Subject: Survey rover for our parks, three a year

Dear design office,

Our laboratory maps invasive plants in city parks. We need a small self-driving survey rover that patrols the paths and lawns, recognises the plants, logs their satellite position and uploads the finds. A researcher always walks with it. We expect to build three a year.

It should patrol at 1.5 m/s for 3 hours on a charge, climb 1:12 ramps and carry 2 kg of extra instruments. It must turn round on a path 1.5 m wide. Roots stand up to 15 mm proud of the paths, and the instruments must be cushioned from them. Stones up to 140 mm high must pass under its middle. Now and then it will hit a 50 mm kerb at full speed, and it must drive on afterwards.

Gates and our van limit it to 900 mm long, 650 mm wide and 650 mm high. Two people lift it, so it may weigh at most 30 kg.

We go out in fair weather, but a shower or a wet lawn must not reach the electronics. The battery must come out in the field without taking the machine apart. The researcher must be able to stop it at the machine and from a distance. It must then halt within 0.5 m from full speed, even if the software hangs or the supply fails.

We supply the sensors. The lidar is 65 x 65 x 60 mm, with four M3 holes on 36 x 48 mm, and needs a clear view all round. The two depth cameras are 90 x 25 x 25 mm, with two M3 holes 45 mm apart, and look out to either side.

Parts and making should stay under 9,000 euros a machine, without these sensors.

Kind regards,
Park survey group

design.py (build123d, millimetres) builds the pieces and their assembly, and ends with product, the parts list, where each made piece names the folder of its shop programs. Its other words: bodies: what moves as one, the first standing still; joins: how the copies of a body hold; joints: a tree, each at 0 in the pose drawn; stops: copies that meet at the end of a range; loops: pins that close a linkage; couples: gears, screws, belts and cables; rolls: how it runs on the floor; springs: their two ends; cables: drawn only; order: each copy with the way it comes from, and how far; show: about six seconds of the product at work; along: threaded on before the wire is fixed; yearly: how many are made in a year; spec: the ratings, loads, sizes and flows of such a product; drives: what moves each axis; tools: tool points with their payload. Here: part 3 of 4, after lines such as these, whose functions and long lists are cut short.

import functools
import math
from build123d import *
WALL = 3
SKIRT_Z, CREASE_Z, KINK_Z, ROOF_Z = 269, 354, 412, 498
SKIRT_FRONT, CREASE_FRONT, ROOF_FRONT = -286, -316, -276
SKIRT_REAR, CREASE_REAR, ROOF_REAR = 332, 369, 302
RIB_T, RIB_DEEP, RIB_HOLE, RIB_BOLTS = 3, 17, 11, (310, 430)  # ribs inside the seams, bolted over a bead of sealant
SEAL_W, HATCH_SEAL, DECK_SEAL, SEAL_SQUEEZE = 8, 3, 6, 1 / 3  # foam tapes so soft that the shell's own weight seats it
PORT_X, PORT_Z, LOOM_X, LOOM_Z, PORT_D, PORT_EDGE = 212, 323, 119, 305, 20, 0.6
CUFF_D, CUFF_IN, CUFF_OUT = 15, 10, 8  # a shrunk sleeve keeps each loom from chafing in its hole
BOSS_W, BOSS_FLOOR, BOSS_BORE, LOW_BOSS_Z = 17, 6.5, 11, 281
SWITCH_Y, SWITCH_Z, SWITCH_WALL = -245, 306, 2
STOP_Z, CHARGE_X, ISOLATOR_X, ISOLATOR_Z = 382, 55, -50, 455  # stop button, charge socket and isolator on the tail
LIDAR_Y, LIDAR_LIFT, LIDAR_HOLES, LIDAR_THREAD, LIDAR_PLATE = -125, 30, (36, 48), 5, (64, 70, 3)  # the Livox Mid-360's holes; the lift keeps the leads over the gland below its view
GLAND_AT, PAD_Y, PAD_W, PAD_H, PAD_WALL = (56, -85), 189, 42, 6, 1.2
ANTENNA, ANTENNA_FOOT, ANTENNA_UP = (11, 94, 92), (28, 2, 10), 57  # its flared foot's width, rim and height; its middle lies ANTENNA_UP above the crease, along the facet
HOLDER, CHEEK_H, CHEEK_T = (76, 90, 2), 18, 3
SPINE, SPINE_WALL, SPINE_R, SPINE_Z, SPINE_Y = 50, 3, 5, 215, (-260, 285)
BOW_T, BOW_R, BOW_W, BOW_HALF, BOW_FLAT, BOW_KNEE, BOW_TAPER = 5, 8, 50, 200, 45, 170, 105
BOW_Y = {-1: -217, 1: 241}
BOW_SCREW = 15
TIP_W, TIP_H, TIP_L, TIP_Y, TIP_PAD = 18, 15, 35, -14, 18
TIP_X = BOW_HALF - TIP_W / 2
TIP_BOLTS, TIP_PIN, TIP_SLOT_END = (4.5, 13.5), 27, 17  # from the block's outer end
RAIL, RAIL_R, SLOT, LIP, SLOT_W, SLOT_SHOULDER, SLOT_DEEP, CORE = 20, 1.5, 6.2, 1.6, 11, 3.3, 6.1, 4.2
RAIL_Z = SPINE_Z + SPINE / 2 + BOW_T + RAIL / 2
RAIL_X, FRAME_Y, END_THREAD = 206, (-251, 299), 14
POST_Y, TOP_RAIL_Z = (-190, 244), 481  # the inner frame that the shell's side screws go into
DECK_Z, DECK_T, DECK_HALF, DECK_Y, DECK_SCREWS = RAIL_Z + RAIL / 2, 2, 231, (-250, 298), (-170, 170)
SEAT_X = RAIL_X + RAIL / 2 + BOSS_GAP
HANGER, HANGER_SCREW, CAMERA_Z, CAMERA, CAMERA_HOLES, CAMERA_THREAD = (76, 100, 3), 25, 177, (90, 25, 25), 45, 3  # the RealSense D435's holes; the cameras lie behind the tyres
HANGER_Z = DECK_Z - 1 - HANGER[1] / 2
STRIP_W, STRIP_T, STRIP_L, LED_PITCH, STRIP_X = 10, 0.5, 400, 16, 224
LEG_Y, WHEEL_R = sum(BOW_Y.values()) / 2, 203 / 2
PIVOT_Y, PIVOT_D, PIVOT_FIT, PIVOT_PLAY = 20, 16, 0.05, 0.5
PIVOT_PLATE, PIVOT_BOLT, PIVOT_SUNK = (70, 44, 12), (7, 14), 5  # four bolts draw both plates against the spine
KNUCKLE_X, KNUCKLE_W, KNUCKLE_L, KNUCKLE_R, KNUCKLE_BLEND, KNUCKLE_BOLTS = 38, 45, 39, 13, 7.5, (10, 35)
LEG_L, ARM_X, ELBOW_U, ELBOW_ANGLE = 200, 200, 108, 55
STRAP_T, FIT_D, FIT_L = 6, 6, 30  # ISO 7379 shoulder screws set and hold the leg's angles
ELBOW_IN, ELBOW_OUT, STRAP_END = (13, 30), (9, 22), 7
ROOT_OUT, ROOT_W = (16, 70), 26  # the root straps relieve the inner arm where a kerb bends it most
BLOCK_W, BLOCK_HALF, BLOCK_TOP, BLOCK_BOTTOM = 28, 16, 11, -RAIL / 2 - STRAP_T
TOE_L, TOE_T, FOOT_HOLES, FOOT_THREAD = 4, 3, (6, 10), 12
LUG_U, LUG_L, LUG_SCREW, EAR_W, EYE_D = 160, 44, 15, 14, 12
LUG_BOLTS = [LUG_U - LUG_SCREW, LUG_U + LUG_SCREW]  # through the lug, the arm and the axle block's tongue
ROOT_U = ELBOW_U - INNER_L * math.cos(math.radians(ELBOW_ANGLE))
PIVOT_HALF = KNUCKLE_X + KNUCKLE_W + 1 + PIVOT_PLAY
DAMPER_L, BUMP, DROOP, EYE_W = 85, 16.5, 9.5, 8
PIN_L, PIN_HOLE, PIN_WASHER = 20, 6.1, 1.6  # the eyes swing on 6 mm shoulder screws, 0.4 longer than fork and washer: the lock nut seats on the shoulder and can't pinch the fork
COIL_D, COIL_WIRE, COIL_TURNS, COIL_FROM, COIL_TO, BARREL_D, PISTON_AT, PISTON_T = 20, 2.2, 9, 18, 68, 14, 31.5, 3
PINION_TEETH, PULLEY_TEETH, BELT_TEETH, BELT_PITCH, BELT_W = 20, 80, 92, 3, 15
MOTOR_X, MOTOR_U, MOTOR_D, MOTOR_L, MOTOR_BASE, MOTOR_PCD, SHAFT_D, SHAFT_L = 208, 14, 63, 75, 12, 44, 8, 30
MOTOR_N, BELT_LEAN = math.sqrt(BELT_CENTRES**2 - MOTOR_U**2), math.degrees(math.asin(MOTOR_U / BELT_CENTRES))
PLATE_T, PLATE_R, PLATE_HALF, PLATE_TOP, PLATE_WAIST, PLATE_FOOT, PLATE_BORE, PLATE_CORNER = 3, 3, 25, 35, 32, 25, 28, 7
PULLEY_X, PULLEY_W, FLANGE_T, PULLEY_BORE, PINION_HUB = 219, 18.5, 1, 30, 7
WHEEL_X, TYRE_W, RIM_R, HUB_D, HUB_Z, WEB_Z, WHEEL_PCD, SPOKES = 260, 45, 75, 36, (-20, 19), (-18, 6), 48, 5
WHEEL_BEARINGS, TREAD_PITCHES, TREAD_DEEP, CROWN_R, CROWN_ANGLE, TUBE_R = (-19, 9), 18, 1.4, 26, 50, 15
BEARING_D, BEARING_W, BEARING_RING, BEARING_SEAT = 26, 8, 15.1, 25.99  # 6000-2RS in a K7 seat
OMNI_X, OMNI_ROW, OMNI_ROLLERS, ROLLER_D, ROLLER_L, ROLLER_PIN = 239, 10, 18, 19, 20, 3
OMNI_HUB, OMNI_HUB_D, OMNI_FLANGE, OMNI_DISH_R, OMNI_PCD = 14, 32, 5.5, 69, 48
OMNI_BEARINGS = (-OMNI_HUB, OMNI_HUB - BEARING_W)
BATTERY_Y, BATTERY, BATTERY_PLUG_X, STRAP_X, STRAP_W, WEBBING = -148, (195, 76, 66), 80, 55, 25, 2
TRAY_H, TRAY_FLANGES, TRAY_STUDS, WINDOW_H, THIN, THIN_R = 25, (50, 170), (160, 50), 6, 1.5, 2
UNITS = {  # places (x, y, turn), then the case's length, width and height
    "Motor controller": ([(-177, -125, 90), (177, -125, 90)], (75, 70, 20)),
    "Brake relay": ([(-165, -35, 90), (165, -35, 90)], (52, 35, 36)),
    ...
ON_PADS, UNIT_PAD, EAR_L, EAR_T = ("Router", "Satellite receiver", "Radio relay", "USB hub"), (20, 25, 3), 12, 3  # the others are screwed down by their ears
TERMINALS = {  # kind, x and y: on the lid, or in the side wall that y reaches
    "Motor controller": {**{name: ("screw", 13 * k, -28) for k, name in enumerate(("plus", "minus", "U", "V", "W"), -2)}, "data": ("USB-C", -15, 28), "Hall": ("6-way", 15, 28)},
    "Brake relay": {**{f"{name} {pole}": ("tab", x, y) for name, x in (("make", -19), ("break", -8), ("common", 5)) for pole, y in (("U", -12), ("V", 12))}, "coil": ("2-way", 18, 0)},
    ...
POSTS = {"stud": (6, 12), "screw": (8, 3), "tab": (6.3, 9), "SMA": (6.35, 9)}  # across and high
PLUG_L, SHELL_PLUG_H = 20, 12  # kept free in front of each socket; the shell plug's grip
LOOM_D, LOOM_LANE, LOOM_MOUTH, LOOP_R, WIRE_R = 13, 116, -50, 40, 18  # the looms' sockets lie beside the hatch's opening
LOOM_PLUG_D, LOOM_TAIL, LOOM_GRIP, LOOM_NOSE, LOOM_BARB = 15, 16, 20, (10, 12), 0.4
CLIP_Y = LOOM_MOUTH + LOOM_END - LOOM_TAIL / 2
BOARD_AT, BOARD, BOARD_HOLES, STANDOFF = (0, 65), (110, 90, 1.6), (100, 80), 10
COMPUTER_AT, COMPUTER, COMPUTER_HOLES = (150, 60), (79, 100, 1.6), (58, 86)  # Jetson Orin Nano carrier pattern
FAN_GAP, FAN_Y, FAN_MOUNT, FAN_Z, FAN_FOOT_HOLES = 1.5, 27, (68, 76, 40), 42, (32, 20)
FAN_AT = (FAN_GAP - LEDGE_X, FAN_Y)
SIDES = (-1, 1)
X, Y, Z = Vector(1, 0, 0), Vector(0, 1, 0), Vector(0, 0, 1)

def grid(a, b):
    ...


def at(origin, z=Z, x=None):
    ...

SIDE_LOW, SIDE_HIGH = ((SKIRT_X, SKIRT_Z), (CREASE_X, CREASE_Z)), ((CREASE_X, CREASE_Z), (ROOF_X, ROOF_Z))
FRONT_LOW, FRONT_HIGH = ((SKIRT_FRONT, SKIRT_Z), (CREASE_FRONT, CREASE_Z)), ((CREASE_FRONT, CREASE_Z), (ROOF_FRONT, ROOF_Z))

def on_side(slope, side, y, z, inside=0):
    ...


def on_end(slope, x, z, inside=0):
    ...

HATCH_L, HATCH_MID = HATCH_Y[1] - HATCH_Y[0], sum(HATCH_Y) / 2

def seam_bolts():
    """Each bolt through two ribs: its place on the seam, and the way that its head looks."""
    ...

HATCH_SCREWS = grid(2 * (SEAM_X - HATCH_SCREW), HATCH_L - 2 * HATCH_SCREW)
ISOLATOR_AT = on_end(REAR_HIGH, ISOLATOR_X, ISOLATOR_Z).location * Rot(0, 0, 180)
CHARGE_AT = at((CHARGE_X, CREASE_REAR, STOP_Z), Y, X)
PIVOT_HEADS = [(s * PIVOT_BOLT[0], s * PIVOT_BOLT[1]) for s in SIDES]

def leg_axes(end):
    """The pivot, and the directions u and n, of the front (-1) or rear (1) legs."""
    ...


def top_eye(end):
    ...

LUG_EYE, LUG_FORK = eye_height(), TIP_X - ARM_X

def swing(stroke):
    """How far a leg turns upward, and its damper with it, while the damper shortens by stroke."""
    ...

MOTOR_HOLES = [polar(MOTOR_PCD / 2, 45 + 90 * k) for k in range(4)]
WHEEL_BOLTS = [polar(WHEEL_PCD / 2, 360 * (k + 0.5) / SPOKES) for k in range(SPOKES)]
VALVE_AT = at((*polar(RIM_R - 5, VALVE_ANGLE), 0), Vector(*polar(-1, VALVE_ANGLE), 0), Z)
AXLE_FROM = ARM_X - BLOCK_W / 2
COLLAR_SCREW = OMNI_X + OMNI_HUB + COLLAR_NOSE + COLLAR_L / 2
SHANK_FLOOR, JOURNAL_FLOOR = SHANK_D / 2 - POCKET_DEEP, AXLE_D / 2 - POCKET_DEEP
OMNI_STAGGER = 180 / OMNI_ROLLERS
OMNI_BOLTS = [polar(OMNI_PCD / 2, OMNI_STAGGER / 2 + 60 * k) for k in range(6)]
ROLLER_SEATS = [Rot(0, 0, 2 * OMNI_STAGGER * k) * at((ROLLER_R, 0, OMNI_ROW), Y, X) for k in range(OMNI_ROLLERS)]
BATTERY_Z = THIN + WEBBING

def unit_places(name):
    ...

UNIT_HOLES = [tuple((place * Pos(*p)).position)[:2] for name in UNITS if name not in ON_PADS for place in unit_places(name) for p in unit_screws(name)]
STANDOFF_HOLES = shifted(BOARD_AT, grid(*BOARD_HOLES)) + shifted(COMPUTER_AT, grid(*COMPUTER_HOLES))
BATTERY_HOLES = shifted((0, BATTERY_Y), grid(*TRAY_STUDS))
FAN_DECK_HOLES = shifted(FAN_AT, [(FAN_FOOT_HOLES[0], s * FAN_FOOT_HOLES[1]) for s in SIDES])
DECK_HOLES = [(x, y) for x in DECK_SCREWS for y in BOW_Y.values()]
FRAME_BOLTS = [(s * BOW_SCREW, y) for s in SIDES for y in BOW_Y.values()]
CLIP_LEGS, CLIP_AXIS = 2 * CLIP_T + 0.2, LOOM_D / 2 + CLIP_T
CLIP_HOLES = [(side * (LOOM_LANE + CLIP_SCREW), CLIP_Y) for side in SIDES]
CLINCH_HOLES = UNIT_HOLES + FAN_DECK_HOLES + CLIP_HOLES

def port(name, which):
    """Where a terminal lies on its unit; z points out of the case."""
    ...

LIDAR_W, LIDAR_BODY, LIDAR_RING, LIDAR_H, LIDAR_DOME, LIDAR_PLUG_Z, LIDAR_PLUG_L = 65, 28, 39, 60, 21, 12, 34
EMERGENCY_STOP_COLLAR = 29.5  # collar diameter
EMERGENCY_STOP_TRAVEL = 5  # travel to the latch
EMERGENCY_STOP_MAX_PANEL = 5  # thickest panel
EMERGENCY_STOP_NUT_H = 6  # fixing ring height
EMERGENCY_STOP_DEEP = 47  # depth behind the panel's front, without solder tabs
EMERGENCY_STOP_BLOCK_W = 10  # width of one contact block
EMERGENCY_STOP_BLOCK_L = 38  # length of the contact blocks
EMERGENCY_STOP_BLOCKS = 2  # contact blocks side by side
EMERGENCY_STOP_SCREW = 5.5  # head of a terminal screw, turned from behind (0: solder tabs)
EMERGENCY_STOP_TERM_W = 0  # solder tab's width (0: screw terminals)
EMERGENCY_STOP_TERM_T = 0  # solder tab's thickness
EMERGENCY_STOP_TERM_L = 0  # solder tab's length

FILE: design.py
def make_emergency_stop_contacts():
    top = -EMERGENCY_STOP_MAX_PANEL - EMERGENCY_STOP_NUT_H - 2
    with BuildPart() as contacts:
        with Locations((0, 0, top - 3)):
            Box(EMERGENCY_STOP_COLLAR, EMERGENCY_STOP_COLLAR, 6)  # coupling on the body's end
        fillet(contacts.edges().filter_by(Axis.Z), 2)
        with Locations((0, 0, (top - 6 - EMERGENCY_STOP_DEEP) / 2)):
            with GridLocations(EMERGENCY_STOP_BLOCK_W, 0, EMERGENCY_STOP_BLOCKS, 1):
                Box(EMERGENCY_STOP_BLOCK_W - 0.3, EMERGENCY_STOP_BLOCK_L, EMERGENCY_STOP_DEEP + top - 6)
        if EMERGENCY_STOP_SCREW:
            with GridLocations(EMERGENCY_STOP_BLOCK_W, EMERGENCY_STOP_BLOCK_L, EMERGENCY_STOP_BLOCKS, 2):
                with Locations((0, 0, 8 - EMERGENCY_STOP_DEEP)):
                    Box(4.5, 12, 4.5, mode=Mode.SUBTRACT)  # the wire goes in at the block's end
            with GridLocations(EMERGENCY_STOP_BLOCK_W, EMERGENCY_STOP_BLOCK_L - 10, EMERGENCY_STOP_BLOCKS, 2):
                with Locations((0, 0, -EMERGENCY_STOP_DEEP)):
                    Cylinder(EMERGENCY_STOP_SCREW / 2 + 0.5, 6, mode=Mode.SUBTRACT)
                with Locations((0, 0, 2.2 - EMERGENCY_STOP_DEEP)):
                    Cylinder(EMERGENCY_STOP_SCREW / 2, 2.4)  # terminal screw, sunk
                with Locations((0, 0, 1 - EMERGENCY_STOP_DEEP)):
                    Box(EMERGENCY_STOP_SCREW, 1, 1.6, mode=Mode.SUBTRACT)
        else:
            with Locations((0, 0, -EMERGENCY_STOP_DEEP - EMERGENCY_STOP_TERM_L / 2)):
                with GridLocations(EMERGENCY_STOP_BLOCK_W, EMERGENCY_STOP_BLOCK_L - 1.6 * EMERGENCY_STOP_TERM_W, EMERGENCY_STOP_BLOCKS, 2):
                    Box(EMERGENCY_STOP_TERM_W, EMERGENCY_STOP_TERM_T, EMERGENCY_STOP_TERM_L)
    return contacts.part


CABLE_GLAND_D = 20  # entry thread, major diameter
CABLE_GLAND_TL = 10  # length of the entry thread, from the hexagon
CABLE_GLAND_RING = 1  # sealing ring under the hexagon, squeezed
CABLE_GLAND_S = 25  # spanner size of body and dome nut
CABLE_GLAND_H = 36  # height above the panel, tightened
CABLE_GLAND_HEX = 6  # top of the body's hexagon above the panel
CABLE_GLAND_CAP = (16, 28)  # the dome nut's hexagon, above the bare neck
CABLE_GLAND_NECK = 21.2  # neck inside the dome nut
CABLE_GLAND_SEAL = 17.2  # outside of the seal
CABLE_GLAND_CMAX = 13  # thickest cable
CABLE_GLAND_NS = 26  # spanner size of the locknut
CABLE_GLAND_NT = 6  # thickness of the locknut
CABLE_GLAND_PANEL = WALL  # panel between sealing ring and locknut, as drawn
CABLE_GLAND_LEADS = {"lidar": (2.5, 4.5), "antenna": (-3, 3)}  # the split seal's holes: x and diameter


def cable_gland_helper(s, z, h):
    with BuildPart() as hexagon:
        with Locations((0, 0, z)):
            Cylinder(0.578 * s, h, align=(Align.CENTER, Align.CENTER, Align.MIN))
        chamfer(hexagon.faces().sort_by(Axis.Z)[-1].edges(), 0.05 * s)
        with BuildSketch(Plane.XY.offset(z)):
            RegularPolygon(s / 2, 6, major_radius=False)
        extrude(amount=h, mode=Mode.INTERSECT)
    return hexagon.part


def make_cable_gland_body():
    r, top, end = CABLE_GLAND_D / 2, 0.66 * CABLE_GLAND_H, CABLE_GLAND_RING - CABLE_GLAND_TL
    with BuildPart() as body:
        add(cable_gland_helper(CABLE_GLAND_S, CABLE_GLAND_RING, CABLE_GLAND_HEX - CABLE_GLAND_RING))
        with BuildSketch(Plane.XZ):  # entry thread below, neck for the dome nut above
            Polygon((0, end), (r - 0.7, end), (r, end + 0.7), (r, CABLE_GLAND_RING + 0.5), (CABLE_GLAND_NECK / 2, CABLE_GLAND_RING + 0.5), (CABLE_GLAND_NECK / 2, top), (0, top), align=None)
        revolve(axis=Axis.Z)
        with BuildSketch(Plane.XZ):  # cable bore, and the pocket of the seal
            Polygon((0, -CABLE_GLAND_TL - 1), (CABLE_GLAND_CMAX / 2 + 0.4, -CABLE_GLAND_TL - 1), (CABLE_GLAND_CMAX / 2 + 0.4, CABLE_GLAND_HEX), (CABLE_GLAND_SEAL / 2, CABLE_GLAND_HEX), (CABLE_GLAND_SEAL / 2, top + 1), (0, top + 1), align=None)
        revolve(axis=Axis.Z, mode=Mode.SUBTRACT)
    return body.part


def make_cable_gland_seal():
    with BuildPart() as seal:
        with BuildSketch(Plane.XZ):
            Polygon((0, CABLE_GLAND_HEX), (CABLE_GLAND_SEAL / 2 - 0.05, CABLE_GLAND_HEX), (CABLE_GLAND_SEAL / 2 - 0.05, 0.7 * CABLE_GLAND_H), (CABLE_GLAND_CMAX / 2 + 0.6, 0.93 * CABLE_GLAND_H), (0, 0.93 * CABLE_GLAND_H), align=None)
        revolve(axis=Axis.Z)
        for x, d in CABLE_GLAND_LEADS.values():
            with Locations((x, 0)):
                Hole(d / 2)
        with BuildSketch():  # the sealing ring under the hexagon
            Circle(CABLE_GLAND_S / 2)
            Circle(CABLE_GLAND_D / 2 + 0.1, mode=Mode.SUBTRACT)
        extrude(amount=CABLE_GLAND_RING)
    return seal.part


def make_cable_gland_dome_nut():
    (low, high), mouth = CABLE_GLAND_CAP, CABLE_GLAND_CMAX / 2 + 0.7
    with BuildPart() as nut:
        add(cable_gland_helper(CABLE_GLAND_S, low, high - low))
        with BuildSketch(Plane.XZ):  # the rounded dome
            with BuildLine():
                Polyline((0, low), (0.48 * CABLE_GLAND_S, low), (0.48 * CABLE_GLAND_S, high + 1))
                RadiusArc((0.48 * CABLE_GLAND_S, high + 1), (mouth + 0.5, CABLE_GLAND_H), -0.33 * CABLE_GLAND_S)
                Polyline((mouth + 0.5, CABLE_GLAND_H), (0, CABLE_GLAND_H), (0, low))
            make_face()
        revolve(axis=Axis.Z)
        with BuildSketch(Plane.XZ):  # thread, then the cone that squeezes the seal
            Polygon((0, low - 1), (CABLE_GLAND_NECK / 2 + 0.05, low - 1), (CABLE_GLAND_NECK / 2 + 0.05, 0.67 * CABLE_GLAND_H), (CABLE_GLAND_SEAL / 2, 0.7 * CABLE_GLAND_H + 0.1), (mouth, 0.93 * CABLE_GLAND_H), (mouth, CABLE_GLAND_H + 1), (0, CABLE_GLAND_H + 1), align=None)
        revolve(axis=Axis.Z, mode=Mode.SUBTRACT)
    return nut.part


def make_cable_gland_locknut():
    with BuildPart() as nut:
        add(cable_gland_helper(CABLE_GLAND_NS, CABLE_GLAND_PANEL, CABLE_GLAND_NT), rotation=(180, 0, 0))
        Cylinder(CABLE_GLAND_D / 2 + 0.05, 4 * CABLE_GLAND_H, mode=Mode.SUBTRACT)
    return nut.part


FAN_S = 60  # side of the square frame
FAN_T = 15  # depth of the frame
FAN_P = 50  # pitch of the four screw holes
FAN_HOLE = 4.3  # screw hole
FAN_FL = 7.5  # thickness of each of the two flanges
FAN_BORE = 57  # air duct's inner diameter
FAN_HUB = 29  # rotor hub's diameter
FAN_BLADES = 7  # blades
FAN_ARMS = 3  # struts that hold the motor
FAN_ARM = 2.4  # depth of the struts
FAN_WIRE = 1.2  # lead's outer diameter


def make_fan_frame():
    with BuildPart() as frame:
        with BuildSketch(Plane.XY, Plane.XY.offset(FAN_T - FAN_FL)):
            RectangleRounded(FAN_S, FAN_S, (FAN_S - FAN_P) * 0.42)
        extrude(amount=FAN_FL)
        with Locations((0, 0, FAN_T / 2)):
            Cylinder(FAN_S / 2 - 0.2, FAN_T)
            Cylinder(FAN_BORE / 2, FAN_T, mode=Mode.SUBTRACT)
        with Locations((0, 0, FAN_ARM / 2)):
            Cylinder(FAN_HUB / 2, FAN_ARM)  # motor's base, with the circuit board inside
        reach = (FAN_BORE + 1 - FAN_HUB) / 2 + 1
        for k in range(FAN_ARMS):
            with Locations(Location((0, 0, 0), (0, 0, 360 / FAN_ARMS * k - 90)) * Location((FAN_HUB / 2 - 1 + reach / 2, 0, FAN_ARM / 2))):
                Box(reach, 2 * FAN_WIRE + 1.4, FAN_ARM)
        with Locations(*[(x, y, FAN_T / 2) for x in (-FAN_P / 2, FAN_P / 2) for y in (-FAN_P / 2, FAN_P / 2)]):
            Cylinder(FAN_HOLE / 2, FAN_T, mode=Mode.SUBTRACT)
        with Locations((0, -FAN_HUB / 2 + 1 - FAN_S / 2, FAN_WIRE / 2)):
            Box(2 * FAN_WIRE + 0.1, FAN_S, FAN_WIRE + 0.1, mode=Mode.SUBTRACT)  # the leads' channel, out through the flange
    return frame.part


def make_fan_rotor():
    low, high = FAN_ARM + 0.4, FAN_T - 0.5
    tall, tip = high - low - 0.8, FAN_BORE / 2 - 0.012 * FAN_S - 0.1
    with BuildPart() as blade:
        for r, lean in ((FAN_HUB / 2 - 0.6, 48), (tip + 2, 28)):
            c, s = math.cos(math.radians(lean)), math.sin(math.radians(lean))
            half = tall / s / 2 * 0.94
            with BuildSketch(Plane((r, 0, (low + high) / 2), (0, c, s), (1, 0, 0))):
                with BuildLine():
                    ThreePointArc((-half, 0), (0, half * 0.14 + 0.5 + FAN_S / 150), (half, 0))
                    ThreePointArc((half, 0), (0, half * 0.14), (-half, 0))
                make_face()
        loft()
        with Locations((0, 0, (low + high) / 2)):
            Cylinder(tip, high - low, mode=Mode.INTERSECT)
    with BuildPart() as rotor:
        with Locations((0, 0, (low + high) / 2)):
            Cylinder(FAN_HUB / 2, high - low)
        fillet(rotor.edges().group_by(Axis.Z)[-1], FAN_HUB * 0.04)
        for k in range(FAN_BLADES):
            add(blade.part.rotate(Axis.Z, 360 / FAN_BLADES * k))
    return rotor.part


HEXAGON_STANDOFF_M = 3  # thread, major diameter
HEXAGON_STANDOFF_L = 10  # length
HEXAGON_STANDOFF_AF = 5.5  # width across flats
HEXAGON_STANDOFF_DEPTH = 5.0  # thread depth from each end; half of L where it runs right through


def make_hexagon_standoff_standoff():
    up = (Align.CENTER, Align.CENTER, Align.MIN)
    with BuildPart() as standoff:
        Cylinder(0.59 * HEXAGON_STANDOFF_AF, HEXAGON_STANDOFF_L, align=up)
        chamfer(standoff.edges().filter_by(GeomType.CIRCLE), 0.08 * HEXAGON_STANDOFF_AF)  # turned ends, which cut the hexagon's corners
        with BuildSketch():
            RegularPolygon(HEXAGON_STANDOFF_AF / 2, 6, major_radius=False, rotation=30)
        extrude(amount=HEXAGON_STANDOFF_L, mode=Mode.INTERSECT)
        with Locations((0, 0, 0), (0, 0, HEXAGON_STANDOFF_L - HEXAGON_STANDOFF_DEPTH)):
            Cylinder(HEXAGON_STANDOFF_M / 2, HEXAGON_STANDOFF_DEPTH, align=up, mode=Mode.SUBTRACT)  # threads, at their major diameter
    return standoff.part


CIRCULAR_CONNECTOR_SPOTS = [(1.945, 1.945), (-1.945, 1.945), (-1.945, -1.945), (1.945, -1.945)]  # contacts' places, x and y
CIRCULAR_CONNECTOR_PIND = 1  # pin diameter of the plug
CIRCULAR_CONNECTOR_KEYS = [90]  # keyways round the insert, only indicated
CIRCULAR_CONNECTOR_RIBS = []  # ribs round the insert in place of keyways (B), only indicated
CIRCULAR_CONNECTOR_KEYW = 0.9  # width of keyway or rib, only indicated
CIRCULAR_CONNECTOR_MATE = 12  # inner thread, which takes the screw of a cable plug with pins, pitch 1 mm
CIRCULAR_CONNECTOR_CORE = 8.4  # insert diameter
CIRCULAR_CONNECTOR_DEEP = 9  # depth of the room for the plug
CIRCULAR_CONNECTOR_THREAD = 16  # thread in the panel
CIRCULAR_CONNECTOR_FACE = 4  # front end above the seat
CIRCULAR_CONNECTOR_TAIL = 15  # housing behind the seat
CIRCULAR_CONNECTOR_CUP = 4  # length of the solder ends
CIRCULAR_CONNECTOR_L = 23  # length overall
CIRCULAR_CONNECTOR_FLANGE = 20  # flange diameter
CIRCULAR_CONNECTOR_FZ = 0  # where the flange begins
CIRCULAR_CONNECTOR_FT = 4  # flange thickness
CIRCULAR_CONNECTOR_NUT = 19  # nut across flats
CIRCULAR_CONNECTOR_NZ = -5  # where the nut begins
CIRCULAR_CONNECTOR_NUTT = 3  # nut thickness


def make_circular_connector_shell():
    with BuildPart() as shell:
        with Locations((0, 0, -CIRCULAR_CONNECTOR_TAIL)):
            Cylinder(CIRCULAR_CONNECTOR_THREAD / 2, CIRCULAR_CONNECTOR_TAIL + CIRCULAR_CONNECTOR_FACE, align=(Align.CENTER, Align.CENTER, Align.MIN))
        with Locations((0, 0, CIRCULAR_CONNECTOR_FZ)):
            Cylinder(CIRCULAR_CONNECTOR_FLANGE / 2, CIRCULAR_CONNECTOR_FT, align=(Align.CENTER, Align.CENTER, Align.MIN))
        chamfer(shell.faces().sort_by(Axis.Z)[-1].edges(), 0.4)
        Cylinder(CIRCULAR_CONNECTOR_MATE / 2, 3 * CIRCULAR_CONNECTOR_L, mode=Mode.SUBTRACT)
    return shell.part


def make_circular_connector_insert():
    with BuildPart() as insert:
        with Locations((0, 0, -CIRCULAR_CONNECTOR_TAIL)):
            Cylinder(CIRCULAR_CONNECTOR_MATE / 2 - 0.03, CIRCULAR_CONNECTOR_TAIL + CIRCULAR_CONNECTOR_FACE - CIRCULAR_CONNECTOR_DEEP, align=(Align.CENTER, Align.CENTER, Align.MIN))
            Cylinder(CIRCULAR_CONNECTOR_CORE / 2, CIRCULAR_CONNECTOR_TAIL + CIRCULAR_CONNECTOR_FACE - 0.5, align=(Align.CENTER, Align.CENTER, Align.MIN))
        for turn in CIRCULAR_CONNECTOR_KEYS:  # keyways of the coding
            with Locations(Location((0, 0, CIRCULAR_CONNECTOR_FACE), (0, 0, turn)) * Location((CIRCULAR_CONNECTOR_CORE / 2, 0, 0))):
                Box(0.7, CIRCULAR_CONNECTOR_KEYW, 2 * CIRCULAR_CONNECTOR_DEEP, mode=Mode.SUBTRACT)
        for turn in CIRCULAR_CONNECTOR_RIBS:  # coding B has a rib instead, so that no A plug enters
            with Locations(Location((0, 0, CIRCULAR_CONNECTOR_FACE - 0.5 - CIRCULAR_CONNECTOR_DEEP / 2), (0, 0, turn)) * Location((CIRCULAR_CONNECTOR_CORE / 2, 0, 0))):
                Box(1.2, CIRCULAR_CONNECTOR_KEYW, CIRCULAR_CONNECTOR_DEEP)
        with Locations(*CIRCULAR_CONNECTOR_SPOTS):
            Cylinder(CIRCULAR_CONNECTOR_PIND / 2 + 0.23, 3 * CIRCULAR_CONNECTOR_L, mode=Mode.SUBTRACT)
    return insert.part

def make_circular_connector_contacts():
    with BuildPart() as contacts:
        with BuildSketch(Plane.XY.offset(-CIRCULAR_CONNECTOR_TAIL - CIRCULAR_CONNECTOR_CUP)):
            with Locations(*CIRCULAR_CONNECTOR_SPOTS):
                Circle(CIRCULAR_CONNECTOR_PIND / 2 + 0.2)
        extrude(amount=CIRCULAR_CONNECTOR_L - 0.8)
        for z, depth in ((CIRCULAR_CONNECTOR_FACE - 0.8, -CIRCULAR_CONNECTOR_DEEP), (-CIRCULAR_CONNECTOR_TAIL - CIRCULAR_CONNECTOR_CUP, CIRCULAR_CONNECTOR_CUP - 0.8)):  # for the plug's pins, and for the solder
            with BuildSketch(Plane.XY.offset(z)):
                with Locations(*CIRCULAR_CONNECTOR_SPOTS):
                    Circle(CIRCULAR_CONNECTOR_PIND / 2 + 0.02)
            extrude(amount=depth, mode=Mode.SUBTRACT)
    return contacts.part


def make_circular_connector_nut():
    with BuildPart() as nut:
        with BuildSketch(Plane.XY.offset(CIRCULAR_CONNECTOR_NZ)):
            RegularPolygon(CIRCULAR_CONNECTOR_NUT / 2, 6, major_radius=False)
            Circle(CIRCULAR_CONNECTOR_THREAD / 2 + 0.04, mode=Mode.SUBTRACT)
        extrude(amount=CIRCULAR_CONNECTOR_NUTT)
    return nut.part


ROTARY_CAM_SWITCH_A = 64  # front plate, square
ROTARY_CAM_SWITCH_PLATE = 6  # front plate thickness
ROTARY_CAM_SWITCH_E = 48  # fixing holes apart, both ways
ROTARY_CAM_SWITCH_SCREW = 4  # fixing screw
ROTARY_CAM_SWITCH_SUNK = 2.5  # the fixing screws' heads in the plate
ROTARY_CAM_SWITCH_CENTRE = 12  # panel hole for the shaft
ROTARY_CAM_SWITCH_PANEL = WALL  # panel thickness
ROTARY_CAM_SWITCH_B = 58  # switch body, square
ROTARY_CAM_SWITCH_BASE = 22  # depth of the indexing part behind the panel
ROTARY_CAM_SWITCH_STAGE = 12.8  # depth of one contact stage
ROTARY_CAM_SWITCH_STAGES = 3  # stages, two contacts each
ROTARY_CAM_SWITCH_GRIP = 44  # knob's grip length
ROTARY_CAM_SWITCH_KNOB_D = 38  # knob's disc
ROTARY_CAM_SWITCH_KNOB_H = 26  # knob height above the plate
ROTARY_CAM_SWITCH_ANGLES = [-60, 0, 60]  # knob angles of the positions, clockwise from the top


def make_rotary_cam_switch_plate():
    with BuildPart() as plate:
        with Locations((0, 0, ROTARY_CAM_SWITCH_PLATE / 2)):
            Box(ROTARY_CAM_SWITCH_A, ROTARY_CAM_SWITCH_A, ROTARY_CAM_SWITCH_PLATE)
        fillet(plate.edges().filter_by(Axis.Z), 3)
        fillet(plate.edges().group_by(Axis.Z)[-1], 1)
        with Locations((0, 0, ROTARY_CAM_SWITCH_PLATE)):
            Cylinder(ROTARY_CAM_SWITCH_KNOB_D / 2 + 0.5, 3, mode=Mode.SUBTRACT)  # the knob's seat
            for a in ROTARY_CAM_SWITCH_ANGLES:  # a mark for each position
                with Locations(Location((0, 0, 0), (0, 0, -a))):
                    with Locations((0, ROTARY_CAM_SWITCH_KNOB_D / 2 + 2.8, 0)):
                        Box(1, 3, 0.8, mode=Mode.SUBTRACT)
        Cylinder(ROTARY_CAM_SWITCH_CENTRE / 2 - 1, 4 * ROTARY_CAM_SWITCH_PLATE, mode=Mode.SUBTRACT)
        with GridLocations(ROTARY_CAM_SWITCH_E, ROTARY_CAM_SWITCH_E, 2, 2):
            Cylinder(ROTARY_CAM_SWITCH_SCREW / 2 + 0.1, 4 * ROTARY_CAM_SWITCH_PLATE, mode=Mode.SUBTRACT)
            with Locations((0, 0, ROTARY_CAM_SWITCH_PLATE)):
                Cylinder(ROTARY_CAM_SWITCH_SCREW + 0.1, 2 * ROTARY_CAM_SWITCH_SUNK, mode=Mode.SUBTRACT)
    return plate.part


def make_rotary_cam_switch_body():
    with BuildPart() as body:
        with Locations((0, 0, -ROTARY_CAM_SWITCH_PANEL - ROTARY_CAM_SWITCH_BASE / 2)):
            Box(ROTARY_CAM_SWITCH_B, ROTARY_CAM_SWITCH_B, ROTARY_CAM_SWITCH_BASE)
        fillet(body.edges().filter_by(Axis.Z), 4)
        for k in range(ROTARY_CAM_SWITCH_STAGES):
            z = -ROTARY_CAM_SWITCH_PANEL - ROTARY_CAM_SWITCH_BASE - k * ROTARY_CAM_SWITCH_STAGE
            with BuildSketch(Plane.XY.offset(z)):
                RectangleRounded(ROTARY_CAM_SWITCH_B - 3, ROTARY_CAM_SWITCH_B - 3, 2)
            extrude(amount=-0.6)
            with BuildSketch(Plane.XY.offset(z - 0.6)):
                RectangleRounded(ROTARY_CAM_SWITCH_B, ROTARY_CAM_SWITCH_B - 3, 2)
            extrude(amount=0.6 - ROTARY_CAM_SWITCH_STAGE)
            with Locations(*[(x * ROTARY_CAM_SWITCH_B / 2, y * ROTARY_CAM_SWITCH_B / 4, z - ROTARY_CAM_SWITCH_STAGE / 2) for x in (-1, 1) for y in (-1, 1)]):
                Box(9, 0.2 * ROTARY_CAM_SWITCH_B, ROTARY_CAM_SWITCH_STAGE - 2.6, mode=Mode.SUBTRACT)  # room for the wires
        with BuildSketch(Plane.XY.offset(-ROTARY_CAM_SWITCH_PANEL - ROTARY_CAM_SWITCH_BASE - ROTARY_CAM_SWITCH_STAGES * ROTARY_CAM_SWITCH_STAGE)):
            RectangleRounded(ROTARY_CAM_SWITCH_B - 6, ROTARY_CAM_SWITCH_B - 6, 3)
        extrude(amount=-2)
        with Locations((0, 0, -ROTARY_CAM_SWITCH_PANEL)):
            Cylinder(ROTARY_CAM_SWITCH_CENTRE / 2 - 2, 2 * ROTARY_CAM_SWITCH_PLATE + 1, mode=Mode.SUBTRACT)  # the shaft's socket
            with GridLocations(ROTARY_CAM_SWITCH_E, ROTARY_CAM_SWITCH_E, 2, 2):
                Cylinder(ROTARY_CAM_SWITCH_SCREW / 2, 24, mode=Mode.SUBTRACT)  # threads for the fixing screws, 12 deep
    return body.part


def make_rotary_cam_switch_knob():
    with BuildPart() as knob:
        with Locations((0, 0, ROTARY_CAM_SWITCH_PLATE + 1)):
            Cylinder(ROTARY_CAM_SWITCH_KNOB_D / 2, 4.6)
        with BuildSketch(Plane.XY.offset(ROTARY_CAM_SWITCH_PLATE + 3)):
            SlotOverall(ROTARY_CAM_SWITCH_GRIP, 0.27 * ROTARY_CAM_SWITCH_KNOB_D, rotation=90)
        extrude(amount=ROTARY_CAM_SWITCH_KNOB_H - 3, taper=3)
        fillet(knob.edges().group_by(Axis.Z)[-1], 1)
        with Locations((0, 0.3 * ROTARY_CAM_SWITCH_GRIP, ROTARY_CAM_SWITCH_PLATE + ROTARY_CAM_SWITCH_KNOB_H)):
            Box(1.2, 0.3 * ROTARY_CAM_SWITCH_GRIP, 0.8, mode=Mode.SUBTRACT)  # pointer line
        with Locations((0, 0, -ROTARY_CAM_SWITCH_PANEL / 2)):
            Cylinder(ROTARY_CAM_SWITCH_CENTRE / 2 - 2.1, 2 * ROTARY_CAM_SWITCH_PLATE + ROTARY_CAM_SWITCH_PANEL)  # shaft into the switch
    return knob.part


def make_rotary_cam_switch_terminals():
    with BuildPart() as terminals:
        for k in range(ROTARY_CAM_SWITCH_STAGES):
            z = -ROTARY_CAM_SWITCH_PANEL - ROTARY_CAM_SWITCH_BASE - (k + 0.5) * ROTARY_CAM_SWITCH_STAGE
            with Locations(*[Location((x * (ROTARY_CAM_SWITCH_B / 2 - 3), y * ROTARY_CAM_SWITCH_B / 4, z), (0, 90, 0)) for x in (-1, 1) for y in (-1, 1)]):
                Cylinder(ROTARY_CAM_SWITCH_STAGE / 2 - 1.8, 3)
    return terminals.part


# ---------------------------------------------------------------- where each copy lies, and how it gets there

places, bodies, order, joins, joints = {}, {"frame": []}, [], [], []
loops, stops, springs, couples, drives, wheels, cables = [], [], [], [], [], [], []
ENDS, HANDS = {-1: "front", 1: "rear"}, {-1: "left", 1: "right"}
DECK_TOP = DECK_Z + DECK_T


def put(name, place, body="frame"):
    places.setdefault(name, []).append(place)
    copy = f"{name}-{len(places[name])}"
    bodies.setdefault(body, []).append(copy)
    return copy


def fit(steps, copies, way=None, travel=30, **more):
    steps.append({"put": copies, **({"from": way, "travel": travel} if way is not None else {}), **more})
    return copies[0]


def fasten(steps, name, points, way, body="frame", travel=45):
    """Screws, washers or nuts that come from way, and bear at points."""
    copies = [put(name, at(p, way), body) for p in points]
    fit(steps, copies, way, travel)
    return copies


def slot_nuts(steps, points, out, along, travel):
    """Spring-ball nuts slid along the slot whose face holds points."""
    for p in sorted(points, key=along.dot):
        fit(steps, [put("Slot nut", at(p - out * LIP, out, along))], along, travel)


def group(name, steps, way, travel, into=order):
    into.append({"group": name, "steps": steps})
    fit(into, ["@" + name], way, travel)


def bearing(steps, place, way, fixed, turning, housing):
    rings = [put("Bearing inner ring", place, fixed), put("Bearing outer ring", place, turning)]
    fit(steps, rings, way)
    joins.append([rings[1], housing, "press"])


def hinge(name, on, origin, axis, **more):
    joints.append({"name": name, "type": "hinge", "on": on, "moves": name, "at": origin, "axis": axis, **more})


# Every screw without a lock nut goes in with medium threadlocker, and those through the roof with sealant.
def lay_chassis():
    fit(order, [put("Spine", Pos(0, 0, SPINE_Z))])
    for side in SIDES:
        out = X * side
        fit(order, [put("Pivot plate", at((side * SPINE / 2, LEG_Y, SPINE_Z), out, Y * side))], out)
    fit(order, [put("Pivot pin", at((0, LEG_Y + end * PIVOT_Y, SPINE_Z), X)) for end in SIDES], X, 140)
    for side in SIDES:  # the pins line the plates up before the bolts are tightened
        fasten(order, "Cap screw M5x65", [Vector(side * (SPINE / 2 + PIVOT_PLATE[2] - PIVOT_SUNK), LEG_Y + side * y, SPINE_Z + z) for y, z in PIVOT_HEADS], X * side, travel=75)
    fasten(order, "Set screw M5x10", [Vector(side * (SPINE + PIVOT_PLATE[2]) / 2, LEG_Y + end * PIVOT_Y, SPINE_Z - (PIVOT_D - PIVOT_FIT) / 2 - 10) for side in SIDES for end in SIDES], -Z)
    for end, y in BOW_Y.items():
        inward = Y * -end
        for s in SIDES:
            if s > 0:
                fit(order, [put("Tip block", at(Vector(side * TIP_X, y, SPINE_Z) + inward * TIP_Y, Z, inward.cross(Z))) for side in SIDES], Z)
            fit(order, [put("Bow", at((0, y, SPINE_Z + s * SPINE / 2), Z * s, inward.cross(Z * s)))], Z * s)
            fasten(order, "Cap screw M4x12", [Vector(a, y + b, SPINE_Z + s * (SPINE / 2 + BOW_T)) for a, b in grid(2 * BOW_SCREW, 2 * BOW_SCREW)], Z * s)
        tips = [Vector(side * TIP_X, y, SPINE_Z) + inward * (TIP_Y + b) for side in SIDES for b in TIP_BOLTS]
        fasten(order, "Cap screw M3x30", [p + Z * (TIP_H / 2 + BOW_T) for p in tips], Z)
        fasten(order, "Lock nut M3", [p - Z * (TIP_H / 2 + BOW_T) for p in tips], -Z, travel=10)


def lay_leg(side, end):
    leg, out, steps = f"{ENDS[end]} {HANDS[side]} leg", X * side, []
    pivot, u, n = leg_axes(end)
    spot = lambda x, along, up=0: pivot + out * x + u * along + n * up
    flat = out.cross(u)  # n or -n, as the hand of the leg has it
    slant = out * math.sin(math.radians(ELBOW_ANGLE)) + u * math.cos(math.radians(ELBOW_ANGLE))
    elbow, root, face, top = spot(ARM_X, ELBOW_U), spot(KNUCKLE_X + KNUCKLE_W, ROOT_U), n * RAIL / 2, n * (RAIL / 2 + STRAP_T)
    axle, eye = spot(ARM_X, LEG_L), spot(TIP_X, LUG_U, RAIL / 2 + LUG_EYE)
    hinge(leg, "frame", spot(KNUCKLE_X, 0), X * end, range=[round(swing(s)[0], 2) for s in (-DROOP, BUMP)], holds_by="load")  # the damper's spring balances the wheel's load, through the loop below

    def bolt_through(points):
        fasten(steps, "Fitted bolt", [p + top - n * FIT_L for p in points], n, leg)
        fasten(steps, "Flange nut", [p - top for p in points], -n, leg, 15)

    fit(steps, [put("Inner arm", at(elbow, flat, slant), leg)])
    knuckle = fit(steps, [put("Knuckle", at(spot(KNUCKLE_X, 0), out, u), leg)], -out)
    for way in (n, -n):  # a pair of straps takes each mitre's moment through the bolts' shoulders
        middle = way * (RAIL + STRAP_T) / 2
        fit(steps, [put("Root strap", at(root + middle, flat, out), leg), put("Elbow strap", at(elbow + middle, flat, slant), leg)], way)
    bolt_through([spot(KNUCKLE_X + x, ROOT_U) for x in KNUCKLE_BOLTS] + [root + slant * s for s in ROOT_OUT] + [elbow - slant * s for s in ELBOW_IN])
    for x, way in ((KNUCKLE_X, -out), (KNUCKLE_X + KNUCKLE_W, out)):
        joins.append([fasten(steps, "Pivot bush", [spot(x, 0)], way, leg, 15)[0], knuckle, "press"])
    fit(steps, [put("Outer arm", at(elbow, flat, u), leg)], u, 50)
    bolt_through([elbow + u * s for s in ELBOW_OUT])
    fit(steps, [put("Damper lug", at(spot(ARM_X, LUG_U) + face, n, out), leg)], n)  # one lug serves either hand, so its slot falls on either screw
    fit(steps, [put("Axle block", at(axle, n, u.cross(n)), leg)], -n, 40)
    bolt_through([spot(ARM_X, s) for s in LUG_BOLTS])
    fit(steps, [put("Drive axle" if end < 0 else "Omni axle", at(spot(AXLE_FROM, LEG_L), out, u), leg)], out, 35)
    fasten(steps, "Cap screw M5x14", [axle + u * (SHANK_FLOOR + 14)], u, leg)
    group(leg, steps, out, 55)
    fasten(order, "Large washer M6", [spot(PIVOT_HALF, 0)], out)
    fasten(order, "Cap screw M6x12", [spot(PIVOT_HALF + 1.5, 0)], out)

    upper, damper, stroke = top_eye(end) + out * TIP_X, leg.replace("leg", "damper"), leg.replace("leg", "damper rod")
    line = (upper - eye).normalized()
    place = at(upper, line, X)
    barrel, rod, coil = put("Damper barrel", place, damper), put("Damper rod", place, stroke), put("Damper spring", place, damper)
    fit(order, [barrel, rod, coil, put("Damper bump stop", place, stroke)], path=[n * 5 - u * 16, out * 60])
    for p, body in ((upper, "frame"), (eye, leg)):
        shoulder = p + out * (TIP_W / 2 + PIN_WASHER - PIN_L)
        fasten(order, "Washer M6", [p + out * TIP_W / 2], out, body, 10)
        fasten(order, "Damper pin", [shoulder], out, body, 35)
        fasten(order, "Lock nut M5", [shoulder], -out, body, 10)
    hinge(damper, "frame", upper, X * -end, range=[round(swing(s)[1], 2) for s in (-DROOP, BUMP)])
    joints.append({"name": stroke, "type": "slide", "on": damper, "moves": stroke, "at": eye, "axis": line, "range": [-DROOP, BUMP]})
    loops.append({"between": [stroke, leg], "at": eye, "axis": X})
    stops.extend({"joint": stroke, "at": s, "between": [rod, barrel]} for s in (-DROOP, BUMP))
    springs.append({"copy": coil, "from": [damper, upper - line * COIL_FROM], "to": [stroke, upper - line * COIL_TO]})
    (lay_drive if end < 0 else lay_omni)(side, leg, lambda x, along=0, up=0: spot(x, LEG_L + along, up), u, n)


def lay_drive(side, leg, spot, u, n):
    out, wheel, rotor, steps = X * side, f"{HANDS[side]} wheel", f"{HANDS[side]} rotor", []
    motor = lambda x: spot(x, MOTOR_U, MOTOR_N)
    toward = (motor(0) - spot(0)).normalized()
    fit(order, [put(f"Motor plate {HANDS[side]}", at(motor(MOTOR_X + PLATE_T), -out, -n), leg)], out)
    fasten(order, "Cap screw M4x12", [spot(ARM_X - FOOT_HOLES[0], s * FOOT_HOLES[1], BLOCK_TOP + PLATE_T) for s in SIDES], n, leg, 20)
    place = at(motor(MOTOR_X), out, toward.cross(out))
    stator, can, shaft = put("Motor stator", place, leg), put("Motor can", place, rotor), put("Motor shaft", place, rotor)
    fit(order, [stator, can, shaft], path=[out * -35, Y * -90])
    holes = [(place * Pos(a, b, PLATE_T)).position for a, b in MOTOR_HOLES]
    fasten(order, "Washer M4", holes, out, leg)
    fasten(order, "Cap screw M4x10", [p + out * 0.8 for p in holes], out, leg)  # with the wheel on, a short key reaches them
    pinion = fit(order, [put("Pinion", at(motor(PULLEY_X), out, toward.cross(out)), rotor)], out)
    fasten(order, "Set screw M4x5", [motor(PULLEY_X - PINION_HUB / 2) + toward * (SHAFT_D / 2 - 0.5 + 5)], toward, rotor, 10)

    on_axle = lambda x: at(spot(x), out, -toward) * Rot(0, 0, -5 * 360 / PULLEY_TEETH)
    hub = on_axle(WHEEL_X)
    rim, tyre = put("Rim", hub, wheel), put("Tyre", hub, wheel)
    tube, valve = put("Inner tube", hub, wheel), put("Valve", hub * VALVE_AT, wheel)
    fit(steps, [rim, tyre, tube, valve])
    joins.append([tube, valve, "glue"])  # the tube's maker vulcanises the valve in
    bearing(steps, hub * Pos(0, 0, WHEEL_BEARINGS[0]), -out, leg, wheel, rim)
    fit(steps, [put("Drive spacer", hub * Pos(0, 0, WHEEL_BEARINGS[0] + BEARING_W), leg)], out, 40)
    bearing(steps, hub * Pos(0, 0, WHEEL_BEARINGS[1]), out, leg, wheel, rim)
    fit(steps, [put("Pulley adapter", on_axle(PULLEY_X + PULLEY_W), wheel)], -out)
    pulley = fit(steps, [put("Wheel pulley", on_axle(PULLEY_X), wheel)], -out)
    fasten(steps, "Countersunk screw M4x45", [(hub * Pos(x, y, WEB_Z[1])).position for x, y in WHEEL_BOLTS], out, wheel)
    group(wheel, steps, out, 75)
    clamp = WHEEL_X + WHEEL_BEARINGS[1] + BEARING_W
    fasten(order, "Large washer M5", [spot(clamp)], out, leg)
    fasten(order, "Button screw M5x12", [spot(clamp + 1)], out, leg)
    belt = fit(order, [put("Belt", at(spot(PULLEY_X), out, toward), leg)], in_place="wound")  # endless: it goes on with the wheel, and over the pinion while the motor is slack
    hinge(wheel, leg, spot(WHEEL_X), X)
    hinge(rotor, leg, motor(MOTOR_X), X)
    couples.append({"follows": rotor, "drive": wheel, "between": [pinion, pulley], "belt": belt})
    drives.append({"joint": wheel, "by": [stator, can], "rated": 3.5, "peak": 5, "speed": 860, "brake": False})  # 18 A and 26 A, through 4 : 1
    wheels.append([wheel, tyre])


def lay_omni(side, leg, spot, u, n):
    out, wheel, steps = X * side, f"{HANDS[side]} omni wheel", []
    hub = at(spot(OMNI_X), out, -Z)
    unit, rollers = [put("Omni hub", hub, wheel)], []
    unit += [put("Omni bolt", hub * Pos(x, y, 0), wheel) for x, y in OMNI_BOLTS]
    for row in (hub, hub * Rot(0, 0, OMNI_STAGGER) * Rot(180, 0, 0)):
        unit.append(put("Omni disc", row, wheel))
        for seat in ROLLER_SEATS:
            name, pin = f"{HANDS[side]} roller {len(rollers) + 1}", Plane(row * seat)
            rollers.append(put("Omni roller", row * seat, name))
            hinge(name, wheel, pin.origin, pin.z_dir)
    fit(steps, unit + rollers)
    bearing(steps, hub * Pos(0, 0, OMNI_BEARINGS[0]), -out, leg, wheel, unit[0])
    fit(steps, [put("Omni spacer", hub * Pos(0, 0, OMNI_BEARINGS[0] + BEARING_W), leg)], out)
    bearing(steps, hub * Pos(0, 0, OMNI_BEARINGS[1]), out, leg, wheel, unit[0])
    group(wheel, steps, out, 60)
    fit(order, [put("Collar", at(spot(OMNI_X + OMNI_HUB), out, -u), leg)], out)
    fasten(order, "Set screw M6x12", [spot(COLLAR_SCREW, -JOURNAL_FLOOR - 12)], -u, leg, 15)
    joints.insert(len(joints) - len(rollers), {"name": wheel, "type": "hinge", "on": leg, "moves": wheel, "at": spot(OMNI_X), "axis": X})
    wheels.append([wheel, *rollers])


def lay_frame():
    """Each joint is a screw in one rail's end, whose head slides along the other rail's slot."""
    steps, inside, outside, length = [], RAIL_X - RAIL / 2, RAIL_X + RAIL / 2, FRAME_Y[1] - FRAME_Y[0]
    for side in SIDES:
        fit(steps, [put("Side rail", at((side * RAIL_X, 0, RAIL_Z), Z, Y))], X * side)
        slot_nuts(steps, [Vector(side * inside, s * HANGER_SCREW, RAIL_Z) for s in SIDES], X * -side, -Y, length / 2 + RAIL)
    for end, y in BOW_Y.items():
        part = []
        fit(part, [put("Cross rail", Pos(0, y, RAIL_Z))])
        for side, x in zip(SIDES, DECK_SCREWS):
            slot_nuts(part, [Vector(x, y, DECK_Z)], Z, X * side, 40)
            fasten(part, "Button screw M5x12", [Vector(side * (inside + LIP), y, RAIL_Z)], X * side)
        group(f"{ENDS[end]} cross rail", part, Y * end, 70, steps)
    for end, y, rim in zip(SIDES, POST_Y, FRAME_Y):
        for side in SIDES:
            part = []
            fit(part, [put("Post", at((side * RAIL_X, y, 0), X, Z))])
            slot_nuts(part, [Vector(side * outside, y, LOW_BOSS_Z)], X * side, -Z, 25)
            fasten(part, "Button screw M5x12", [Vector(side * RAIL_X, y, DECK_Z - LIP)], -Z)
            fasten(part, "Button screw M5x12", [Vector(side * RAIL_X, y, TOP_RAIL_Z - RAIL / 2 + LIP)], Z)
            group(f"{ENDS[end]} {HANDS[side]} post", part, Y * end, 70, steps)
        fasten(steps, "Button screw M5x12", [Vector(side * RAIL_X, rim - end * (RAIL / 2 - LIP), RAIL_Z) for side in SIDES], Y * end)
        rail = fit(steps, [put("End rail", Pos(0, rim, RAIL_Z))], X, 2 * outside + 10)
        if end < 0:
            joins.append([fit(steps, [put("Light strip", Pos(0, rim - RAIL / 2 + STRIP_W / 2, DECK_Z))], Z, 10), rail, "glue"])  # self-adhesive
    for side in SIDES:
        out, plate = X * side, inside - HANGER[2]
        fit(steps, [put("Camera hanger", at((side * plate, 0, HANGER_Z), out, Y * side))], -out)
        fasten(steps, "Button screw M5x8", [Vector(side * plate, s * HANGER_SCREW, RAIL_Z) for s in SIDES], -out)
        place = at((side * inside, 0, CAMERA_Z), out, Y * side)
        fit(steps, [put(f"Camera {part}", place) for part in ("body", "glass", "plug")], out)
        holes = [Vector(side * plate, s * CAMERA_HOLES / 2, CAMERA_Z) for s in SIDES]
        fasten(steps, "Washer M3", holes, -out)
        fasten(steps, "Cap screw M3x6", [p - out * 0.5 for p in holes], -out)
    group("frame rails", steps, Z, 110)
    fasten(order, "Large washer M5", [Vector(*p, DECK_Z) for p in FRAME_BOLTS], Z)  # they bridge the slot
    fasten(order, "Cap screw M5x30", [Vector(*p, DECK_Z + 1) for p in FRAME_BOLTS], Z)


LOOM_AT = {side: at((side * LOOM_LANE, LOOM_MOUTH, DECK_TOP + CLIP_AXIS), Y, -X) for side in SIDES}


def lay_deck():
    steps = []
    above, below = (lambda points, z=0: [Vector(*p, DECK_TOP + z) for p in points]), (lambda points: [Vector(*p, DECK_Z) for p in points])
    deck = fit(steps, [put("Deck", Pos(0, 0, DECK_Z))])
    joins.extend([nut, deck, "press"] for nut in fasten(steps, "Clinch nut", below(CLINCH_HOLES), -Z))
    joins.append([fit(steps, [put("Deck seal", Pos(0, sum(DECK_Y) / 2, DECK_TOP))], Z), deck, "glue"])  # self-adhesive, as are the strips and pads
    for side in SIDES:
        joins.append([fit(steps, [put("Light strip", at((side * STRIP_X, sum(POST_Y) / 2, DECK_Z), -Z, Y))], -Z), deck, "glue"])
    for name in UNITS:
        for place in unit_places(name):
            pads = [put("Mounting pad", place * Pos(s * UNITS[name][1][0] / 4, 0, -UNIT_PAD[2])) for s in SIDES if name in ON_PADS]
            if pads:
                fit(steps, pads, Z)
            unit = fit(steps, [put(name, place)], Z)
            joins.extend([copy, other, "glue"] for copy in pads for other in (deck, unit))
    fasten(steps, "Button screw M4x8", above(UNIT_HOLES, EAR_T), Z)
    fasten(steps, "Standoff", above(STANDOFF_HOLES), Z)
    fasten(steps, "Button screw M3x6", below(STANDOFF_HOLES), -Z)
    fit(steps, [put("Power board", Pos(*BOARD_AT, DECK_TOP + STANDOFF)), put("Computer", Pos(*COMPUTER_AT, DECK_TOP + STANDOFF))], Z)
    fasten(steps, "Button screw M3x6", above(STANDOFF_HOLES, STANDOFF + BOARD[2]), Z)

    part, place = [], at((*FAN_AT, DECK_TOP + FAN_Z), X, -Z)
    bracket, fan, corners = fit(part, [put("Fan bracket", place)]), place * Pos(0, 0, DECK_T), [(place * Pos(x, y, 0)).position for x, y in grid(FAN_P, FAN_P)]
    studs = [put("Fan stud", at(p, X)) for p in corners]
    fit(part, studs, -X)
    joins.extend([stud, bracket, "press"] for stud in studs)
    fit(part, [put("Fan frame", fan), put("Fan rotor", fan, "fan")], X, 45)
    fasten(part, "Lock nut M4", [p + X * (DECK_T + FAN_T) for p in corners], X, travel=10)
    group("fan", part, Z, 80, steps)
    fasten(steps, "Button screw M4x8", above(FAN_DECK_HOLES, DECK_T), Z)
    hinge("fan", "frame", fan.position, X)

    part, place = [], Pos(0, BATTERY_Y, DECK_TOP)
    tray, studs = fit(part, [put("Battery tray", place)]), [put("Tray stud", at(p, -Z)) for p in above(BATTERY_HOLES, THIN)]
    fit(part, studs, Z)
    joins.extend([stud, tray, "press"] for stud in studs)
    for side in SIDES:
        joins.append([fit(part, [put("Battery pad", place * Pos(side * TRAY_STUDS[0] / 2, 0, THIN))], Z), tray, "glue"])
    group("battery tray", part, Z, 30, steps)
    fasten(steps, "Lock nut M4", below(BATTERY_HOLES), -Z)
    pack = fit(steps, [put("Battery", place * Pos(0, 0, BATTERY_Z))], Z)
    for side in SIDES:
        strap = fit(steps, [put("Battery strap", place * Pos(side * STRAP_X, 0, 0))], in_place="threaded")
        joins.extend([strap, other, "tie"] for other in (pack, tray))

    for side in SIDES:
        part = []
        clip = fit(part, [put("Loom clip", at((side * LOOM_LANE, CLIP_Y, DECK_TOP), Z, X * side))])
        joins.append([clip, fit(part, [put("Loom socket", LOOM_AT[side])], -Y), "clamp"])
        group(f"{HANDS[side]} loom socket", part, Z, 30, steps)
    fasten(steps, "Washer M4", above(CLIP_HOLES, CLIP_LEGS), Z)
    fasten(steps, "Cap screw M4x10", above(CLIP_HOLES, CLIP_LEGS + 0.8), Z)
    group("deck", steps, Z, 240)
    fasten(order, "Washer M5", above(DECK_HOLES), Z)
    fasten(order, "Button screw M5x8", above(DECK_HOLES, 1), Z)
    for side in SIDES:
        fit(order, [put("Top rail", at((side * RAIL_X, 0, TOP_RAIL_Z), Z, Y))], Y, POST_Y[1] - POST_Y[0] + 2 * RAIL)
        for end, y in zip(SIDES, POST_Y):
            slot_nuts(order, [Vector(side * (RAIL_X + RAIL / 2), y, TOP_RAIL_Z)], X * side, Y * end, 20)


ANTENNA_AT = on_end(FRONT_HIGH, 0, CREASE_Z).location * Pos(0, ANTENNA_UP, HOLDER[2])
LIDAR_AT = Pos(0, LIDAR_Y, ROOF_Z + LIDAR_LIFT)
SWITCH_AT = on_side(SIDE_LOW, 1, SWITCH_Y, SWITCH_Z).location
STOP_AT = at((0, CREASE_REAR, STOP_Z), Y, X)
SHELL_PLUG_AT = unit_places("Shell connector")[0] * port("Shell connector", "plug")


def cuff_at(side):
    hole = on_end(FRONT_LOW, side * LOOM_X, LOOM_Z)
    return Plane(hole.origin, z_dir=hole.z_dir + X * side / 4)

def lay_shell():
    steps, below = [], Z * (SKIRT_Z - ROOF_Z)
    nose, tail = put("Shell nose", Pos()), put("Shell tail", Pos())
    fit(steps, [nose])
    frame = fit(steps, [put("Hatch frame", Pos())], Y)
    for row in ("front", "side"):
        for side in SIDES:
            fit(steps, [put(f"Shell {row} {HANDS[side]}", Pos())], X * side)
    fit(steps, [tail], Y)
    for side in SIDES:
        fit(steps, [put(f"Shell rear {HANDS[side]}", Pos())], X * side)
    screws = [Vector(x, HATCH_MID + y, ROOF_Z) for x, y in HATCH_SCREWS]
    joins.extend([insert, frame, "press"] for insert in fasten(steps, "Insert", [p - Z * WALL for p in screws], Z))
    for p, way in seam_bolts():
        inward = (Vector(0, HATCH_MID, CREASE_Z) - p) / 5
        inward -= way * inward.dot(way)
        for name, out, length in (("Cap screw M3x12", way, 14), ("Lock nut M3", -way, 8)):
            fit(steps, [put(name, at(p + out * RIB_T, out))], path=[out * length, inward, below])
    holes = [Vector(x, LIDAR_Y + y, ROOF_Z) for x, y in grid(*LIDAR_HOLES)]
    fasten(steps, "Lidar spacer", holes, Z)
    fit(steps, [put("Lidar body", LIDAR_AT), put("Lidar dome", LIDAR_AT * Pos(0, 0, LIDAR_RING)), put("Lidar plug", LIDAR_AT * at((0, LIDAR_W / 2, LIDAR_PLUG_Z), Y))], Z)
    fit(steps, [put("Lidar plate", Pos(0, LIDAR_Y, ROOF_Z - WALL - LIDAR_PLATE[2]))], -Z)
    fasten(steps, "Cap screw M3x40", [p - Z * (WALL + LIDAR_PLATE[2]) for p in holes], -Z)
    fit(steps, [put(f"Gland {part}", Pos(*GLAND_AT, ROOF_Z)) for part in ("body", "seal", "dome nut")], Z)
    fit(steps, [put("Gland locknut", Pos(*GLAND_AT, ROOF_Z))], -Z)
    for name in ("Satellite antenna", "Roof pad"):
        joins.append([fit(steps, [put(name, Pos(0, PAD_Y, ROOF_Z))], Z), tail, "glue"])
    out = Plane(ANTENNA_AT).z_dir
    holder = fit(steps, [put("Antenna holder", ANTENNA_AT)], out)
    joins.extend([[holder, nose, "glue"], [fit(steps, [put("Antenna", ANTENNA_AT)], Plane(ANTENNA_AT).y_dir, ANTENNA[1]), holder, "glue"]])
    switch = Plane(SWITCH_AT)
    joins.append([fit(steps, [put("Switch body", SWITCH_AT), put("Switch rocker", SWITCH_AT, "on switch")], switch.z_dir), "Shell front right-1", "snap"])
    hinge("on switch", "frame", switch.origin, -switch.x_dir, range=[0, 20], holds_by=["Switch rocker-1", "Switch body-1"])
    fit(steps, [put("Stop button body", STOP_AT), put("Stop button head", STOP_AT, "stop button")], Y)
    for part in ("nut", "contacts"):
        fit(steps, [put(f"Stop button {part}", STOP_AT)], path=[Y * -110, below])
    joints.append({"name": "stop button", "type": "slide", "on": "frame", "moves": "stop button", "at": STOP_AT.position, "axis": -Y, "range": [0, EMERGENCY_STOP_TRAVEL], "holds_by": ["Stop button head-1", "Stop button body-1"]})
    panel = Plane(ISOLATOR_AT)
    fit(steps, [put("Isolator body", ISOLATOR_AT), put("Isolator terminals", ISOLATOR_AT)], path=[panel.z_dir * -20, Y * -90, below])
    fit(steps, [put("Isolator plate", ISOLATOR_AT), put("Isolator knob", ISOLATOR_AT, "isolator")], panel.z_dir)
    fasten(steps, "Button screw M4x12", [panel.from_local_coords((x, y, ROTARY_CAM_SWITCH_PLATE - ROTARY_CAM_SWITCH_SUNK)) for x, y in grid(ROTARY_CAM_SWITCH_E, ROTARY_CAM_SWITCH_E)], panel.z_dir)
    hinge("isolator", "frame", panel.origin, -panel.z_dir, range=ROTARY_CAM_SWITCH_ANGLES[::2], holds_by=["Isolator knob-1", "Isolator body-1"])
    fit(steps, [put(f"Charge socket {part}", CHARGE_AT) for part in ("shell", "insert", "contacts")], Y)
    joins.append(["Charge socket insert-1", "Charge socket shell-1", "glue"])  # its maker pots the insert in the shell
    fit(steps, [put("Charge socket nut", CHARGE_AT)], path=[Y * -110, below])
    fit(steps, [put("Charge cap", CHARGE_AT * Pos(0, 0, CIRCULAR_CONNECTOR_FACE))], Y)
    for end, section in zip(SIDES, (nose, tail)):
        hose = fit(steps, [put(f"Drain hose {ENDS[end]}", Pos())], in_place="threaded")
        joins.extend([hose, other, "press"] for other in (frame, section))  # stretched over the nipples
    group("shell", steps, Z, 240)
    for side in SIDES:
        fasten(order, "Button screw M5x12", [Vector(side * (SEAT_X + BOSS_FLOOR), y, z) for y in POST_Y for z in (LOW_BOSS_Z, TOP_RAIL_Z)], X * side)
    plug = fit(order, [put("Shell plug", SHELL_PLUG_AT)], path=[Z * 120, X * -SHELL_PLUG_AT.position.X + Y * 60, Z * 120])  # through the hatch
    joins.append([plug, "Shell connector-1", "press"])  # pushed home, and gripped by its six contacts
    for k, side in enumerate(SIDES):  # fed in through the shell's hole, and latched by a hand through the hatch
        lift = Vector(side * (LOOM_X - LOOM_LANE), 0, LOOM_Z - DECK_TOP - CLIP_AXIS)
        plug = fit(order, [put("Loom plug", LOOM_AT[side])], path=[Y * -LOOM_TAIL, lift, Y * (CREASE_FRONT - LOOM_MOUTH)])
        joins.append([plug, f"Loom socket-{k + 1}", "snap"])
        fit(order, [put("Loom cuff", cuff_at(side).offset(-CUFF_IN).location)], cuff_at(side).z_dir)
    part, place = [], Pos(0, HATCH_MID, ROOF_Z)
    joins.append([fit(part, [put("Hatch", place)]), fit(part, [put("Hatch seal", place * Pos(0, 0, -WALL - HATCH_SEAL))], -Z), "glue"])  # self-adhesive
    group("hatch", part, Z, 30)
    fasten(order, "Countersunk screw M3x8", screws, Z)


def lead(d, colour, *points):
    """A cable through points, each a place on the frame or (place, direction[, body])."""
    points = [p if isinstance(p, list) else [p] for p in points]
    spots = [Vector(p[0]) for p in points]
    through = []
    for k, p in enumerate(points):
        way = Vector(p[1]) if len(p) > 1 else (spots[k + 1] - spots[k]).normalized() + (spots[k] - spots[k - 1]).normalized()
        through.append([p[2] if len(p) > 2 else "frame", spots[k], way.normalized()])
    cables.append({"d": d, "finish": colour + " rubber", "through": through})


def mouth(place, out=0):
    """A lead's end: its place, and the way that it leaves."""
    plane = Plane(place)
    return [plane.origin + plane.z_dir * out, plane.z_dir]


def terminal(name, which, copy=0):
    return mouth(unit_places(name)[copy] * port(name, which), POSTS.get(TERMINALS[name][which][0], (0, 0))[1])


def rise(d, end):
    """From a lead's end, past its plug, to where it points upward."""
    spot, way = end
    return [end] if way.Z > 0.5 else [end, [spot + way * PLUG_L, way], [spot + way * PLUG_L + (way + Z) * 3.5 * d, Z]]


def back(points):
    return [[p, -Vector(way)] for p, way in points[::-1]]
